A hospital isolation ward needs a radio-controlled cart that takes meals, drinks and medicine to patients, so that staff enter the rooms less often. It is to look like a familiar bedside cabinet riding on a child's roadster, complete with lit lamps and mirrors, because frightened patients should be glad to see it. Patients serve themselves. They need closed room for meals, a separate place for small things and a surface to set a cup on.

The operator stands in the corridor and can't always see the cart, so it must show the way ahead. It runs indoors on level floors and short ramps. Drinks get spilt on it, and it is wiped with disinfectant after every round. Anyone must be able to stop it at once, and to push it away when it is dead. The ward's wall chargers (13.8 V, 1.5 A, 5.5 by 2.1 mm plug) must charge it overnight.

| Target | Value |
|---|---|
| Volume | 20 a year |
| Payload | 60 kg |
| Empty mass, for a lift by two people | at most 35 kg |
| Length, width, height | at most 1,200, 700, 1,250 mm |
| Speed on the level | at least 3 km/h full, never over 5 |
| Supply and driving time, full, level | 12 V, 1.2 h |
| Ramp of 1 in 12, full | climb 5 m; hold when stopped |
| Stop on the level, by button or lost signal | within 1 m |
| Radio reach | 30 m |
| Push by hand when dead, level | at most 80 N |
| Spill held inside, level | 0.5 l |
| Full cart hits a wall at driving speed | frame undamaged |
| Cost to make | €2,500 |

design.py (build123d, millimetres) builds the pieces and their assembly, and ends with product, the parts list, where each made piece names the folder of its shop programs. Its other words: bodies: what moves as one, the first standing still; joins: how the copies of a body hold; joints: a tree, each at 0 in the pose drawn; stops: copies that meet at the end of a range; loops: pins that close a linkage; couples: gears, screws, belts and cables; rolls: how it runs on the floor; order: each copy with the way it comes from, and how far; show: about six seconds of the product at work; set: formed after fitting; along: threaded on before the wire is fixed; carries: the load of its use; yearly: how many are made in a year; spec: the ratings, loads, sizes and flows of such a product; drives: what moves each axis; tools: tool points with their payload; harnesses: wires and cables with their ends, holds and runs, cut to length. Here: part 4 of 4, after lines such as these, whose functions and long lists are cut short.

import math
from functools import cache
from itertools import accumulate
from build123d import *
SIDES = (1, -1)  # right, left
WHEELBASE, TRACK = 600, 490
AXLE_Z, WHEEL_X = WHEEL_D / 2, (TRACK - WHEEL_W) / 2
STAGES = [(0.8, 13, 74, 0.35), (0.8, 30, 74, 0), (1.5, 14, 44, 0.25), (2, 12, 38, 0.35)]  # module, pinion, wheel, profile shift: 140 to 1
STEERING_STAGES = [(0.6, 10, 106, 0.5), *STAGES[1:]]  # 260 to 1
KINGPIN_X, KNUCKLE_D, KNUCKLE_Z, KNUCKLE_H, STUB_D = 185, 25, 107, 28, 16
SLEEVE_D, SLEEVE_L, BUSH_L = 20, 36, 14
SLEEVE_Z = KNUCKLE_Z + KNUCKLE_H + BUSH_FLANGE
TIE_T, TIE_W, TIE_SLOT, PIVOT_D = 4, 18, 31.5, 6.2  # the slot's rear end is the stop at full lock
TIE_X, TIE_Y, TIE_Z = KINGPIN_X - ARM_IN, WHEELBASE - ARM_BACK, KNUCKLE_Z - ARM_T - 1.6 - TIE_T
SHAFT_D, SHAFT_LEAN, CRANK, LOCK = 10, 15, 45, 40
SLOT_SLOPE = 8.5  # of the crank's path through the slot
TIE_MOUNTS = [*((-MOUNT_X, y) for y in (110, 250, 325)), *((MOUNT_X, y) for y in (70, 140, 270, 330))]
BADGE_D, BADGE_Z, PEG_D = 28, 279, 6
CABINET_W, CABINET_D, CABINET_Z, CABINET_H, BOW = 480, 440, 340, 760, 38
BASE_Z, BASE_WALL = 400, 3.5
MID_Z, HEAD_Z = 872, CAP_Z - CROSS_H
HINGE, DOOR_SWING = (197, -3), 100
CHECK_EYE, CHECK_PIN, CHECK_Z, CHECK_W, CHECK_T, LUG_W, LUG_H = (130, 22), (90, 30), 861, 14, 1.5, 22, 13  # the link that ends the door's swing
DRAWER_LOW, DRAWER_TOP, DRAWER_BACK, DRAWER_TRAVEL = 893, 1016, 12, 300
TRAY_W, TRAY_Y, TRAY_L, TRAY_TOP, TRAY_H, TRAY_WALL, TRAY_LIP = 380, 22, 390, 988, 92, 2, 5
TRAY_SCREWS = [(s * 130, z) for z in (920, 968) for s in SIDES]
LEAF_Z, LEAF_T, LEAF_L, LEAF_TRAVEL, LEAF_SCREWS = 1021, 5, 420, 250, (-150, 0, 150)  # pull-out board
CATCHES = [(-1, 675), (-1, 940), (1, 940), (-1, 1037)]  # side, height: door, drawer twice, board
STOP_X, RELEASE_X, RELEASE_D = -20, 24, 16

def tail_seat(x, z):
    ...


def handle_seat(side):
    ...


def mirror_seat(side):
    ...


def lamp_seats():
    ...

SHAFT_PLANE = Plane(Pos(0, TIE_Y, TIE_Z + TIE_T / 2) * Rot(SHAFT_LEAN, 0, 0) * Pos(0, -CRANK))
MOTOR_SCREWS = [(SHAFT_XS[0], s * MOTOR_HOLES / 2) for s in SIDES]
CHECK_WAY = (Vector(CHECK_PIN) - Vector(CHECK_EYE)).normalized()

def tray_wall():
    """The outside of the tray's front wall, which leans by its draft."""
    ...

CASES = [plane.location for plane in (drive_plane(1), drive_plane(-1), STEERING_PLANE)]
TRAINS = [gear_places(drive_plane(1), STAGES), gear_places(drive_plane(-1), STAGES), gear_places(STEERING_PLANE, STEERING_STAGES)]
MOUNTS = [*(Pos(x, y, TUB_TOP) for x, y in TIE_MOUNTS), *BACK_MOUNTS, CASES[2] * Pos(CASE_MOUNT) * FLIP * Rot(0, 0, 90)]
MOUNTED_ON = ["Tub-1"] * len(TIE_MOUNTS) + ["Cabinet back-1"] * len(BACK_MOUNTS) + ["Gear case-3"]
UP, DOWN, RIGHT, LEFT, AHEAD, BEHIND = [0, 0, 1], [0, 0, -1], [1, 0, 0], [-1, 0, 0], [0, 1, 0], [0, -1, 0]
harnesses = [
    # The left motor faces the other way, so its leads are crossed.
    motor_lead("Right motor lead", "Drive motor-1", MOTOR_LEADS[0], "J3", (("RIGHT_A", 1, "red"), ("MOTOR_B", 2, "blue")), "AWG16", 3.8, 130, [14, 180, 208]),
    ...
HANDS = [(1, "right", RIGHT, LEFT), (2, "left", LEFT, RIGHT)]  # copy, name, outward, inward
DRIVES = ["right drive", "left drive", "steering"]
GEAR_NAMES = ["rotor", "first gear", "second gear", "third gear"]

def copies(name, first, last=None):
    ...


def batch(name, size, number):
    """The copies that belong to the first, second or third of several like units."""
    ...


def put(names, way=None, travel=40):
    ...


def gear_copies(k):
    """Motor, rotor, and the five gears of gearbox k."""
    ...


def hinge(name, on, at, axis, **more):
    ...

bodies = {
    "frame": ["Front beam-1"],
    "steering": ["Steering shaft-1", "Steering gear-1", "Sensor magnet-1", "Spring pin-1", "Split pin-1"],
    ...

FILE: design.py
joints = [
    hinge("steering", "frame", SHAFT_PLANE.offset(90).origin, SHAFT_PLANE.z_dir, range=[-LOCK, LOCK]),
    hinge("door", "frame", (*HINGE, BASE_Z), UP, range=[0, DOOR_SWING], holds_by="hand"),  # magnets keep door, drawer and board shut
    *({"name": name, "type": "slide", "on": "frame", "moves": name, "at": [0, CABINET_D / 2, z], "axis": BEHIND, "range": [0, travel]} for name, z, travel in (("drawer", TRAY_TOP, DRAWER_TRAVEL), ("board", LEAF_Z, LEAF_TRAVEL))),
]
joins = [
    ["Split pin-1", "Steering shaft-1", "stake"],
    *([f"{trim}-1", "Body-1", "glue"] for trim in ("Rear bumper", "Grille", "Deck strip", "Badge", "Rear bulkhead", "Front bulkhead", "Rear gutter", "Front gutter", "Nose buffer")),
    ["Valance-1", "Rear bumper-1", "glue"], ["Tail buffer-1", "Valance-1", "glue"],
    ["Sensor magnet-1", "Steering gear-1", "glue"],
    ["Main switch-1", "Dashboard-1", "snap"],
    ["Spring pin-1", "Steering shaft-1", "press"], ["Spring pin-1", "Steering gear-1", "press"],
    ["Socket cap-1", "Charging socket-1", "press"],
    ["Receiver-1", "Tub-1", "glue"],  # on adhesive tape
    *([f"Tie mount-{k}", on, "glue"] for k, on in enumerate(MOUNTED_ON, 1)),
    *([f"Stiffener-{k}", "Pull-out board-1" if k <= 2 else "Shelf-1", "glue"] for k in range(1, 6)),
    *(["Cabinet base-1", wall, "glue"] for wall in ("Cabinet back-1", *copies("Side liner", 1, 2))),  # a bead of cement seals the floor to its three walls
    *([plug, "Side liner-1", "press"] for plug in copies("Liner plug", 1, 4)),
    *([boss, "Top cap-1", "glue"] for boss in copies("Cap boss", 1, 4)),
    ["Battery pad-1", "Battery clamp-1", "glue"],
    ["Door-1", "Door liner-1", "glue"],
    *([piece, face, "glue"] for piece in ("Door grip-1", "Hinge block-1", "Head block-1") for face in ("Door-1", "Door liner-1")),
    ["Hinge pin-1", "Hinge block-1", "glue"],
    ["Loose pin-1", "Cross rail-1", "rests"],  # with this pin lifted and the check unbolted, the door comes off
    *([f"Magnet-{k}", f"Magnet holder-{k}", "glue"] for k in (1, 2, 3, 4)),
    *([f"Strike-{k}", f"{on}-1", "glue"] for k, on in enumerate(("Door liner", "Drawer front", "Drawer front", "Board edge"), 1)),
]
couples, gearbox_steps = [], []

for k, hand, (s, _, _), _ in HANDS:
    bodies[f"{hand} drive"] = [f"Wheel-{k}", f"Wheel bush-{k}", f"Hubcap-{k}", f"Coupler-{k}", f"Output gear-{k}", *batch("Coupler screw", 4, k)]
    bodies[f"{hand} kingpin"] = [f"{n}-{k}" for n in ("Kingpin", "Stub axle", "Steering arm", "Pivot bolt", "Pivot washer", "Pivot nut", "Thrust washer")]
    bodies[f"{hand} kingpin"] += [f"Axle {n}-{k + more}" for n in ("washer", "nut") for more in (2, 4)]
    bodies[f"{hand} front wheel"] = [f"Wheel-{k + 2}", f"Wheel bush-{k + 2}", f"Hubcap-{k + 2}"]
    joints += [
        hinge(f"{hand} drive", "frame", (s * TRACK / 2, 0, AXLE_Z), LEFT),
        hinge(f"{hand} kingpin", "frame", (s * KINGPIN_X, WHEELBASE, SLEEVE_Z + SLEEVE_L / 2), UP),
        hinge(f"{hand} front wheel", f"{hand} kingpin", (s * TRACK / 2, WHEELBASE, AXLE_Z), LEFT),
    ]
    joins += [
        *([f"{hand.title()} chassis rail-1", tube, "weld"] for tube in (*copies("Cross tube", 1, 2), "Front beam-1", f"Post-{k}", f"Post-{k + 2}")),  # all welds are MIG
        *([f"Post cap-{n}", f"Post-{n}", "weld"] for n in (k, k + 2)),
        [f"Kingpin sleeve-{k}", "Front beam-1", "weld"],
        *([f"{piece}-{k}", f"Kingpin-{k}", "weld"] for piece in ("Stub axle", "Steering arm")),
        *([f"Kingpin bush-{n}", f"Kingpin sleeve-{k}", "press"] for n in (k, k + 2)),
        *([f"Wheel bush-{n}", f"Wheel-{n}", "press"] for n in (k, k + 2)),  # knurled
        *([f"Hubcap-{n}", f"Wheel-{n}", "snap"] for n in (k, k + 2)),
        *([f"{hand.title()} {trim}-1", "Body-1", "glue"] for trim in ("bumper tab", "tail lens", "head lens", "air intake", "mirror", "capping")),
        [f"{hand.title()} bumper tab-1", "Rear bumper-1", "glue"],
        [f"{hand.title()} exhaust-1", "Valance-1", "glue"],
        [f"Mirror glass-{k}", f"{hand.title()} mirror-1", "glue"],
        [f"Car door trim-{k}", "Body-1", "glue"],
        *([f"Lamp-{n}", f"{hand.title()} {end} lens-1", "glue"] for n, end in ((k, "tail"), (k + 2, "head"))),  # hot glue, which peels off for a change
        *([piece, f"Side liner-{k}", "glue"] for piece in (*batch("Runner", 2, k), *batch("Shelf ledge", 2, k))),  # ABS is solvent-cemented
        *([ledge, face, "glue"] for ledge in (f"Floor ledge-{k}", f"{hand.title()} gusset-1") for face in ("Cabinet base-1", f"Side liner-{k}")),
        [f"Drawer slide-{k}", "Drawer tray-1", "glue"],
        *([boss, f"Cabinet side-{k}", "glue"] for boss in batch("Side boss", 8, k)),
        ["Shelf-1", batch("Shelf ledge", 2, k)[0], "rests"],
    ]

for k, (drive, train, stages) in enumerate(zip(DRIVES, TRAINS, (STAGES, STAGES, STEERING_STAGES)), 1):
    motor, rotor, *gears = gear_copies(k)
    names = [*(f"{drive} {gear}" for gear in GEAR_NAMES), drive]
    opening = Plane(CASES[k - 1]).z_dir
    pinions = [gears[0], f"Second pinion-{k}", f"Third pinion-{k}", gears[3]]
    for n in (3, 2, 1, 0):
        bodies[names[n]] = sorted({gears[n], pinions[n]}) + [rotor] * (n == 0)
        joints.append(hinge(names[n], "frame", train[n].position, LEFT if k < 3 else SHAFT_PLANE.z_dir))
        couples.append({"follows": names[n], "drive": names[n + 1], "ratio": -stages[n][2] / stages[n][1], "between": [pinions[n], gears[n + 1]]})
    joins.append([gears[0], rotor, "press"])  # with retaining compound
    joins += [*([gears[n], pinions[n], "press"] for n in (1, 2)), *([pin, f"Gear case-{k}", "press"] for pin in batch("Gear pin", 3, k))]
    gearbox_steps.append({"group": f"{drive} gearbox", "steps": [  # pins, hubs and teeth get 5 g of synthetic PTFE grease, NLGI 2, before the cover goes on
        {"group": f"{drive} motor", "steps": [put([motor, rotor]), put(gears[0], opening)]},  # it goes in and comes out with its pinion on
        put(f"Gear case-{k}"), put(batch("Gear pin", 3, k), opening), put(f"@{drive} motor", -opening), put(batch("Motor screw", 2, k), opening),
        *({"group": names[n], "steps": [put(pinions[n]), put(gears[n], -opening)]} for n in (1, 2)),
        *(put(gear, opening, 70) for gear in (f"@{names[1]}", f"@{names[2]}", *gears[3:])),
        put(f"Gear cover-{k}", opening), put(batch("Case screw", 6, k), opening)]})


def both(steps):
    """The same steps on the right, then on the left."""
    return [step for hand in HANDS for step in steps(*hand)]


chassis_steps = [
    put("Front beam-1"), put(copies("Kingpin sleeve", 1, 2), UP), put(["Right chassis rail-1", "Left chassis rail-1"], DOWN), put(copies("Cross tube", 1, 2), UP),
    put(copies("Post", 1, 4), UP), put(copies("Post cap", 1, 4), UP),
    put(copies("Kingpin bush", 1, 2), DOWN), put(copies("Kingpin bush", 3, 4), UP),
    *both(lambda k, hand, out, inward: [
        {"group": f"{hand} knuckle", "steps": [put(f"Kingpin-{k}"), put(f"Stub axle-{k}", out), put(f"Steering arm-{k}", DOWN)]},
        put(f"@{hand} knuckle", DOWN, 70), put(f"Axle washer-{k + 4}", UP), put(f"Axle nut-{k + 4}", UP), put(f"Pivot bolt-{k}", UP), put(f"Pivot washer-{k}", DOWN)]),
    put("Tie bar-1", DOWN), put(copies("Pivot nut", 1, 2), DOWN),
    put("Tub-1", UP, 260), put(copies("Tub bolt", 1, 4), DOWN, 60), put(copies("Tub washer", 1, 4), UP, 120), put(copies("Tub nut", 1, 4), UP, 120),
    put("Steering bracket-1", UP, 240), put(copies("Bracket screw", 1, 4), DOWN),
    *gearbox_steps,
    put("@steering gearbox", SHAFT_PLANE.z_dir, 240), put(copies("Ear screw", 1, 2), SHAFT_PLANE.z_dir),
    put("Steering shaft-1", -SHAFT_PLANE.z_dir, 200), put("Spring pin-1", RIGHT), put("Split pin-1", RIGHT, 25),
    *(put(names, SHAFT_PLANE.z_dir) for names in (["Sensor magnet-1", f"Tie mount-{len(MOUNTS)}"], "Sensor bridge-1", copies("Bridge screw", 1, 2), "Angle sensor-1", copies("Sensor screw", 1, 2))),
    put("Rear axle-1", RIGHT, 420),
    *both(lambda k, hand, out, inward: [
        put(f"Axle spacer-{k}", out, 160), put(f"Set screw-{k}", DOWN), put(f"Stay spacer-{k}", out),
        put(f"@{hand} drive gearbox", out, 140), put(f"Stay washer-{k}", out, 50), put(f"Stay bolt-{k}", out, 110), put(f"Stay nut-{k}", inward, 20),
        {"group": f"{hand} rear wheel", "steps": [put(f"Wheel-{k}"), put(f"Wheel bush-{k}", out, 70), put(f"Coupler-{k}", inward), put(batch("Coupler screw", 4, k), inward)]},
        {"group": f"{hand} front wheel", "steps": [put(f"Wheel-{k + 2}"), put(f"Wheel bush-{k + 2}", out, 70)]},
        put(f"@{hand} rear wheel", out, 90), put(f"Thrust washer-{k}", out, 60), put(f"@{hand} front wheel", out, 80),
        *(put([f"{piece}-{k}", f"{piece}-{k + 2}"], out) for piece in ("Axle washer", "Axle nut", "Hubcap"))]),
    put("Controller box-1", UP, 120), put(copies("Box screw", 1, 2), DOWN), put("Control board-1", UP, 120), put(copies("Board screw", 1, 4), UP),
    put("Controller lid-1", UP, 120), put(copies("Lid screw", 1, 2), UP), put("Receiver-1", UP, 120),
    put("Fuse holder-1", UP, 120), put(copies("Fuse bolt", 1, 2), UP), put(copies("Fuse nut", 1, 2), DOWN), put(copies("Tie mount", 1, len(TIE_MOUNTS)), UP),
    put(copies("Clamp spacer", 1, 2), UP, 130), put(copies("Clamp washer", 1, 2), DOWN), put(copies("Spacer bolt", 1, 2), DOWN), put("Battery-1", UP, 130),
    {"group": "clamp", "steps": [put("Battery clamp-1"), put("Battery pad-1", DOWN)]}, put("@clamp", UP), put(copies("Clamp bolt", 1, 2), UP),
]
body_steps = [
    put("Body-1"), put(["Rear bulkhead-1", "Front bulkhead-1"], DOWN, 280), put(["Right bumper tab-1", "Left bumper tab-1"], DOWN),
    put(["Rear gutter-1", "Front gutter-1"], DOWN, 280), put("Nose buffer-1", BEHIND, 80),
    put(["Right deck fitting-1", "Left deck fitting-1"], UP), put(copies("Deck screw", 1, 2), UP, 50), put(["Deck strip-1", "Right capping-1", "Left capping-1"], UP),
    {"group": "bumper", "steps": [put("Rear bumper-1"), put("Valance-1", AHEAD), put("Tail buffer-1", AHEAD, 80), put(["Right exhaust-1", "Left exhaust-1"], BEHIND)]},
    put("@bumper", BEHIND, 150), put("Number plate-1", BEHIND), put(copies("Plate screw", 1, 2), BEHIND),
    *(put(f"{hand} {end} lens-1", seat.z_dir) for (end, hand), seat in zip(((end, hand) for end in ("tail", "head") for hand in ("Right", "Left")), lamp_seats())),
    *(put(f"Lamp-{k}", -seat.z_dir, 16) for k, seat in enumerate(lamp_seats(), 1)),
    put("Badge-1", tail_seat(0, BADGE_Z).z_dir), put(["Grille-1", "Right air intake-1", "Left air intake-1"], AHEAD),
    *both(lambda k, hand, out, inward: [put(f"{hand.title()} mirror-1", mirror_seat(out[0]).z_dir), put(f"Mirror glass-{k}", BEHIND), put(f"Car door trim-{k}", handle_seat(out[0]).z_dir)]),
    {"group": "dashboard", "steps": [  # it is wired on the bench, upside down
        put("Dashboard-1"), put(["Main switch-1", "Stop socket-1", "Charging socket-1", "Charge fuse-1", "Camera-1"], UP), put("Socket cap-1", UP),
        put([*copies("Socket nut", 1, 2), "Charge fuse nut-1", "Camera nut-1"], DOWN)]},
    put("@dashboard", UP), put(copies("Dashboard screw", 1, 2), UP, 65),
]
holders = {s: [k for k, (side, _) in enumerate(CATCHES, 1) if side == s] for s in SIDES}
cabinet_steps = [  # with its four bolts out and the stop lead unplugged, the whole cabinet lifts off battery and controller
    {"group": "floor", "steps": [put("Cabinet base-1"), put(["Right gusset-1", "Left gusset-1"], DOWN, 70)]},
    put(copies("Cabinet rail", 1, 2), UP), put("@floor", UP, 70), *(put(copies(piece, 1, 4), UP) for piece in ("Bolt sleeve", "Sealing washer", "Wide washer")), put(copies("Cabinet bolt", 1, 4), UP, 50),
    *both(lambda k, hand, out, inward: [
        {"group": f"{hand} wall", "steps": [
            put(f"Side liner-{k}"), put([f"Floor ledge-{k}", f"Corner angle-{k}", *batch("Runner", 2, k), *batch("Shelf ledge", 2, k)], inward),
            put([*batch("Frame screw", 7, k)[:2], *batch("Rivet", 3, k)], out),
            *(step for n in holders[out[0]] for step in (put(f"Magnet holder-{n}", inward), put(batch("Holder screw", 2, n), out), put(f"Magnet-{n}", BEHIND)))]},
        put(f"@{hand} wall", out)]),
    put(copies("Liner plug", 1, 4), LEFT, 20),
    {"group": "shelf", "steps": [put("Shelf-1"), put(copies("Stiffener", 3, 5), DOWN)]}, put("@shelf", BEHIND, 440),
    {"group": "door", "steps": [
        put("Door liner-1"), put(["Hinge block-1", "Head block-1", "Door grip-1"], BEHIND), put("Door-1", BEHIND, 60),
        put("Hinge pin-1", DOWN), put("Strike-1", AHEAD), put("Door check-1", UP), put("Check bolt-1", UP), put("Check nut-1", DOWN)]},
    {"group": "middle rail", "steps": [put("Cross rail-1"), put("Check pin-1", UP), put("Check nut-2", DOWN)]},
    put("Door washer-1", UP), put("@door", UP, 680), put("@middle rail", UP, 24), put("Loose pin-1", UP), put("Check nut-3", DOWN),
    {"group": "drawer", "steps": [put("Drawer tray-1"), put(copies("Drawer slide", 1, 2), DOWN)]}, put("@drawer", BEHIND, 460), put("Slide stop-1", DOWN), put("Stop screw-1", UP),
    {"group": "board", "steps": [put("Pull-out board-1"), put(["Slide stop-2", *copies("Stiffener", 1, 2)], UP), put("Stop screw-2", DOWN)]},
    put("@board", BEHIND, 460), put(["Cross rail-2", "Back rail-1"], UP),
    *both(lambda k, hand, out, inward: [
        put(batch("Frame screw", 7, k)[2:], out),
        {"group": f"{hand} side", "steps": [put(f"Cabinet side-{k}"), put(batch("Side boss", 8, k), inward)]},
        put(f"@{hand} side", out), {"put": batch("Side screw", 8, k), "path": [list(Vector(inward) * 40), [0, 460, 0]]}]),
    {"group": "top", "steps": [put("Top cap-1"), put(copies("Cap boss", 1, 4), DOWN)]}, put("@top", UP),
    {"put": copies("Cap screw", 1, 2), "path": [[0, 0, -45], [0, -60, 0]]}, put(copies("Cap screw", 3, 4), DOWN),
    {"group": "edge", "steps": [put("Board edge-1"), put("Strike-4", AHEAD)]}, put("@edge", BEHIND, 60), put(copies("Edge screw", 1, 3), DOWN),
    {"group": "front", "steps": [put("Drawer front-1"), put(copies("Strike", 2, 3), AHEAD)]}, put("@front", BEHIND, 80),
    *({"put": [f"Drawer screw-{k}"], "path": [list(tray_wall().z_dir * -30), [0, 0, TRAY_TOP + 12 - z], [0, 450, 0]]} for k, (_, z) in enumerate(TRAY_SCREWS, 1)),  # driven with the drawer out
    {"put": ["Cabinet back-1"], "path": [[0, 8, 0], [0, 0, 75], [0, 80, 0]]}, put(copies("Back rivet", 1, 6), AHEAD),
    {"group": "stop", "steps": [put("Stop box-1"), put(["Stop button-1", "Release button-1"], UP), put(["Button nut-1", "Release nut-1"], DOWN, 70)]},
    put(copies("Tie mount", len(TIE_MOUNTS) + 1, len(MOUNTS) - 1), AHEAD), put("@stop", AHEAD), put(copies("Stop box screw", 1, 2), AHEAD),
]

STEEL, WHITE, BLACK, NYLON = "mild steel S235", "#f4f4f6 plastic", "#1b1b1e plastic", "#ebe7dc plastic"
GREY, BLUE, SKY = "#a9b4c2 plastic", "#7fa9dc plastic", "#a9cdf2 plastic"
MADE = [  # material, finish, pieces
    (STEEL, "black paint", ["Right chassis rail", "Left chassis rail", "Cross tube", "Front beam", "Kingpin sleeve", "Post", "Post cap"]),
    (STEEL, "zinc steel", ["Steering arm", "Tie bar", "Battery clamp", "Door check", "Strike", "Axle spacer", "Stay spacer", "Bolt sleeve"]),
    ("structural steel S355", "zinc steel", ["Kingpin", "Stub axle", "Steering shaft"]),
    ("alloy steel 42CrMo4", "zinc steel", ["Rear axle"]),
    ("aluminium 6061-T6", "aluminium", ["Clamp spacer"]),
    ("aluminium 6063-T6", "aluminium", ["Corner angle", "Cabinet rail"]),
    ("brass C360", "brass", ["Drive pinion", "Steering pinion", "Second pinion", "Third pinion"]),
    ("acetal (POM)", WHITE, ["Kingpin bush", "Wheel bush", "First gear", "Steering first gear", "Second gear"]),
    ("foam", BLACK, ["Battery pad", "Nose buffer", "Tail buffer"]),
    ("ABS", WHITE, ["Body", "Rear bumper"]),
    ("ABS", BLACK, ["Tub", "Valance"]),
    ("ABS", GREY, ["Cabinet base", "Cabinet side", "Side liner", "Cabinet back", "Floor ledge", "Back rail", "Runner", "Shelf ledge", "Drawer tray", "Drawer slide", "Stiffener", "Number plate"]),
    ("ABS", BLUE, ["Top cap", "Door liner", "Pull-out board"]),
    ("ABS", SKY, ["Door"]),
    ("ABS", NYLON, ["Shelf"]),
    ("acrylic", "#55585e plastic", ["Mirror glass"]),
    ("PA12", NYLON, ["Third gear", "Output gear", "Steering gear", "Coupler", "Steering bracket", "Sensor bridge", "Rear bulkhead", "Front bulkhead"]),
    ("PA12", NYLON, ["Right bumper tab", "Left bumper tab", "Cap boss", "Side boss", "Hinge block", "Head block", "Right gusset", "Left gusset"]),
    ("PA12", BLACK, ["Gear case", "Gear cover", "Controller box", "Controller lid", "Dashboard", "Grille", "Right air intake", "Left air intake"]),
    ("PA12", BLACK, ["Right deck fitting", "Left deck fitting", "Deck strip", "Right capping", "Left capping", "Rear gutter", "Front gutter"]),
    ("PA12", "#55585e plastic", ["Badge", "Car door trim"]),
    ("PA12", "#d4d6da paint", ["Right exhaust", "Left exhaust"]),
    ("PA12", WHITE, ["Right mirror", "Left mirror"]),
    ("PA12", "#e8c21a paint", ["Stop box"]),
    ("PA12", "#a9b4c2 paint", ["Cross rail", "Slide stop", "Magnet holder"]),
    ("PA12", "#7fa9dc paint", ["Board edge"]),
    ("PA12", "#a9cdf2 paint", ["Drawer front"]),
    ("PA12", "#3f6590 paint", ["Door grip"]),
    ("resin", "#e0223c plastic", ["Right tail lens", "Left tail lens"]),
    ("resin", "clear", ["Right head lens", "Left head lens"]),
    ("FR4", "green", ["Control board"]),
]
STANDARD = {  # machine screws in tapped holes go in with threadlocker
    "TAPPING 2.9x9.5": ["Box screw", "Board screw", "Lid screw", "Holder screw", "Sensor screw"], "TAPPING 2.9x13": ["Plate screw"], "TAPPING 3.5x13": ["Bridge screw"],
    "TAPPING 3.5x25": ["Case screw"], "TAPPING 4.2x13": ["Bracket screw", "Coupler screw", "Drawer screw", "Side screw"], "TAPPING 4.2x19": ["Stop box screw"], "TAPPING 4.8x25": ["Ear screw"],
    "TAPPING 4.2x16": ["Body screw", "Deck screw", "Frame screw", "Edge screw", "Stop screw"], "TAPPING 4.2x32": ["Dashboard screw", "Cap screw"],
    "ISO4762 M3x6": ["Motor screw"], "ISO4762 M4x12": ["Fuse bolt"], "ISO4762 M5x65": ["Stay bolt"], "ISO4762 M5x12": ["Clamp bolt", "Spacer bolt"],
    "ISO4762 M6x16": ["Tub bolt"], "ISO4762 M6x20": ["Pivot bolt"], "ISO4026 M5x5": ["Set screw"],
    "ISO7380 M6x25": ["Check bolt"], "ISO7380 M6x35": ["Cabinet bolt"], "ISO7380 M6x40": ["Check pin"],
    "ISO10511 M4": ["Fuse nut"], "ISO7040 M5": ["Stay nut"], "ISO7040 M6": ["Pivot nut", "Tub nut", "Check nut"], "ISO7040 M10": ["Axle nut"],
    "ISO4035 M8x1": ["Socket nut"], "ISO4035 M10x1": ["Camera nut"], "ISO4035 M12x1": ["Charge fuse nut"],
    "ISO7089 M5": ["Clamp washer", "Stay washer"], "ISO7089 M10": ["Axle washer"], "ISO7089 M12": ["Thrust washer"],
    "NYLON M6": ["Pivot washer", "Door washer"], "ISO2338 6x50": ["Gear pin"], "ISO2338 6x30": ["Hinge pin"],
    "MAGNET 8x5": ["Magnet"], "JACK 5.5x2.1": ["Charging socket"],
    "RIVET 4x4": ["Rivet"], "RIVET 4x3.4": ["Back rivet"],
}


def unit(name, finish, grams, *threads, material="ABS"):
    """A bought unit. A thread is (male, diameter, pitch, from, to)."""
    return {"bought": name, "finish": finish, "material": material, "grams": grams, "threads": [dict(zip(("male", "d", "pitch", "from", "to"), t)) for t in threads]}


DRIVE_MOTOR, STEERING_MOTOR = "RS-550 brushed DC motor 12 V 12000 rpm 35 W with power-off brake 0.06 N m and leads", "RS-555 brushed DC motor 12 V 3000 rpm 10 W"
motor_holes = [(False, 3, 0.5, [0, y, 0], [0, y, -5]) for _, y in MOTOR_SCREWS]

product = {
    "name": "Radio-controlled hospital meal carrier",
    "yearly": 20,
    "pieces": {
        **{n: {"folder": n.lower().replace(" ", "_").replace("-", "_"), "material": material, "finish": finish} for material, finish, names in MADE for n in names},
        **{n: {"bought": standard} for standard, names in STANDARD.items() for n in names},
        "Drive motor": unit(DRIVE_MOTOR, "zinc steel", 225, *motor_holes, material="steel"),  # 70 g of it is the brake, whose coil takes 3 W
        "Drive rotor": unit(DRIVE_MOTOR, "steel", 65, material="steel"),
        "Steering motor": unit(STEERING_MOTOR, "zinc steel", 150, *motor_holes, material="steel"),
        "Steering rotor": unit(STEERING_MOTOR, "steel", 60, material="steel"),
        "Wheel": unit("ride-on car wheel 240 x 80, bore 16, with four coupler bosses", BLACK, 400, material="PP"),
        "Hubcap": unit("snap-on hubcap 178 for a ride-on car", "#55585e plastic", 44),
        "Angle sensor": unit("potted Hall angle sensor 5 V, 0.5 to 4.5 V out, with flange and leads", BLACK, 8),
        "Sensor magnet": unit("diametrically magnetised disc magnet 8 x 3", "chrome", 1.1, material="steel"),
        "Battery": unit("sealed lead-acid battery 12 V 12 Ah", BLACK, 3550),
        "Fuse holder": unit("two-way blade fuse holder with self-resetting 15 A circuit breaker and 3 A fuse", BLACK, 30),
        "Charge fuse": unit("panel fuse holder 5 x 20 with 2 A fuse", BLACK, 6, (True, 12, 1, [0, 0, 0], [0, 0, -12])),
        "Receiver": unit("2.4 GHz radio receiver 5 V with PPM output and fail-safe, sold paired with its handset", BLACK, 15),  # the handset stays with the operator
        "Stop socket": unit("M8 panel socket, 4 pins, 3 A, with leads", "steel", 6, (True, 8, 1, [0, 0, 0], [0, 0, -10]), material="brass"),
        "Socket cap": unit("rubber dust cap for a 5.5 mm barrel socket", BLACK, 0.2, material="rubber"),
        "Liner plug": unit("rubber blanking plug 3.2", GREY, 0.1, material="rubber"),
        "Sealing washer": unit("EPDM washer 10 x 18 x 3", BLACK, 0.6, material="rubber EPDM"),
        "Body washer": unit("ISO 7093 wide washer M4", "zinc steel", 0.8, material="steel"),

        "Main switch": unit("rocker switch, two-pole changeover run-off-charge, 12 V 20 A", "#c0281e plastic", 18),
        "Stop button": unit("latching emergency stop switch 22 mm, one break contact, 12 V 5 A", "#c0281e plastic", 45, (True, 22, 1, [0, 0, 0], [0, 0, -14])),
        "Button nut": unit("panel nut M22x1", BLACK, 3, (False, 22, 1, [0, 0, 0], [0, 0, 5])),
        "Release button": unit("momentary push switch 16 mm, one make contact, 12 V 3 A", BLACK, 7, (True, RELEASE_D, 1, [0, 0, 0], [0, 0, -12])),
        "Release nut": unit("panel nut M16x1", BLACK, 1, (False, RELEASE_D, 1, [0, 0, 0], [0, 0, 4])),
        "Camera": unit("Wi-Fi camera 12 V 2 W with stud and leads", BLACK, 45, (True, 10, 1, [0, 0, 0], [0, 0, -12])),
        "Lamp": unit("LED lamp 10 mm 12 V 0.3 W with resistor and leads", "clear", 3, material="PC"),
        "Tie mount": unit("self-adhesive cable tie mount 19 x 19", NYLON, 1),
        **{n: unit("ISO 7093 wide washer M6", "zinc steel", 3, material="steel") for n in ("Wide washer", "Tub washer")},
        "Spring pin": unit("ISO 8752 spring pin 4x24", "blackened steel", 1.5, material="steel"),
        "Loose pin": unit("ISO 2341 clevis pin 6x35", "zinc steel", 9, material="steel"),
        "Split pin": {**unit("ISO 1234 split pin 2.5x16", "zinc steel", 1, material="steel"), "set": True},
    },
    "bodies": bodies,
    "joins": joins,
    "joints": [*joints, hinge("tie bar", "right kingpin", (TIE_X, TIE_Y, TIE_Z + TIE_T / 2), UP), hinge("door check", "door", (*CHECK_EYE, CHECK_Z + CHECK_T / 2), UP)],
    "loops": [
        {"between": ["door check", "frame"], "type": "slot", "at": [*CHECK_PIN, CHECK_Z + CHECK_T / 2], "axis": UP, "along": list(CHECK_WAY)},
        {"between": ["tie bar", "left kingpin"], "at": [-TIE_X, TIE_Y, TIE_Z + TIE_T / 2], "axis": UP},
        {"between": ["tie bar", "steering"], "type": "slot", "at": [0, TIE_Y, TIE_Z + TIE_T / 2], "axis": UP, "along": list(Vector(AHEAD).rotate(Axis.X, SLOT_SLOPE))},
    ],
    "couples": couples,
    "stops": [
        *({"joint": "steering", "at": s * LOCK, "between": ["Steering shaft-1", "Tie bar-1"]} for s in SIDES),
        {"joint": "door", "at": 0, "between": ["Strike-1", "Magnet-1"]},
        {"joint": "door", "at": DOOR_SWING, "between": ["Door check-1", "Check pin-1"]},
        {"joint": "drawer", "at": 0, "between": ["Strike-2", "Magnet-2"]},
        {"joint": "drawer", "at": DRAWER_TRAVEL, "between": ["Slide stop-1", "Cross rail-1"]},
        {"joint": "board", "at": 0, "between": ["Strike-4", "Magnet-4"]},
        {"joint": "board", "at": LEAF_TRAVEL, "between": ["Slide stop-2", "Cross rail-2"]},
    ],
    "rolls": {"along": AHEAD, "wheels": [["right drive", "Wheel-1"], ["left drive", "Wheel-2"], ["right front wheel", "Wheel-3"], ["left front wheel", "Wheel-4"]]},
    "drives": [
        # 9.3 mN m an ampere through 140 to 1 at 75%: 3 N m at 3.8 A, and 7 at the limit of 8 A. 86 rpm free is 3.9 km/h; it runs at 3.4 when full.
        *({"joint": DRIVES[k - 1], "by": gear_copies(k)[:2], "rated": 3, "peak": 7, "speed": 515, "brake": True} for k in (1, 2)),
        # 36 mN m an ampere through 260 to 1 at 75%, limited to 0.85 A by its driver; 11 rpm
        {"joint": "steering", "by": gear_copies(3)[:2], "rated": 4, "peak": 6, "speed": 66, "brake": False},
    ],
    "tools": [{"on": "Cabinet base-1", "at": [0, CABINET_D / 2, (BASE_Z + MID_Z) / 2], "payload_kg": 60}],
    "carries": [{"on": ["Cabinet base-1"], "newtons": 340}, {"on": ["Shelf-1"], "newtons": 180}, {"on": ["Drawer tray-1"], "newtons": 50}, {"on": ["Pull-out board-1"], "newtons": 20}],
    "harnesses": harnesses,
    "order": [*chassis_steps, {"group": "body", "steps": body_steps}, put("@body", UP, 320), put(copies("Body washer", 1, 4), DOWN), put(copies("Body screw", 1, 4), DOWN), *cabinet_steps],
    "show": [
        {"light": True, "seconds": 0.3},
        {"move": {"roll": 500, "steering": 35}, "seconds": 1.1},
        {"move": {"roll": 1000, "steering": -35}, "seconds": 1.1},
        {"move": {"roll": 1250, "steering": 0}, "seconds": 0.6},
        {"move": {"door": 95, "drawer": 280}, "seconds": 1.1},
        {"move": {"drawer": 0, "board": 230}, "seconds": 0.8},
        {"move": {"door": 0, "board": 0}, "seconds": 0.8},
    ],
    "spec": {"grams": 25500, "size": [620, 1060, 1100], "volts": 12, "watts": 66, "run_hours": 1.2},
}
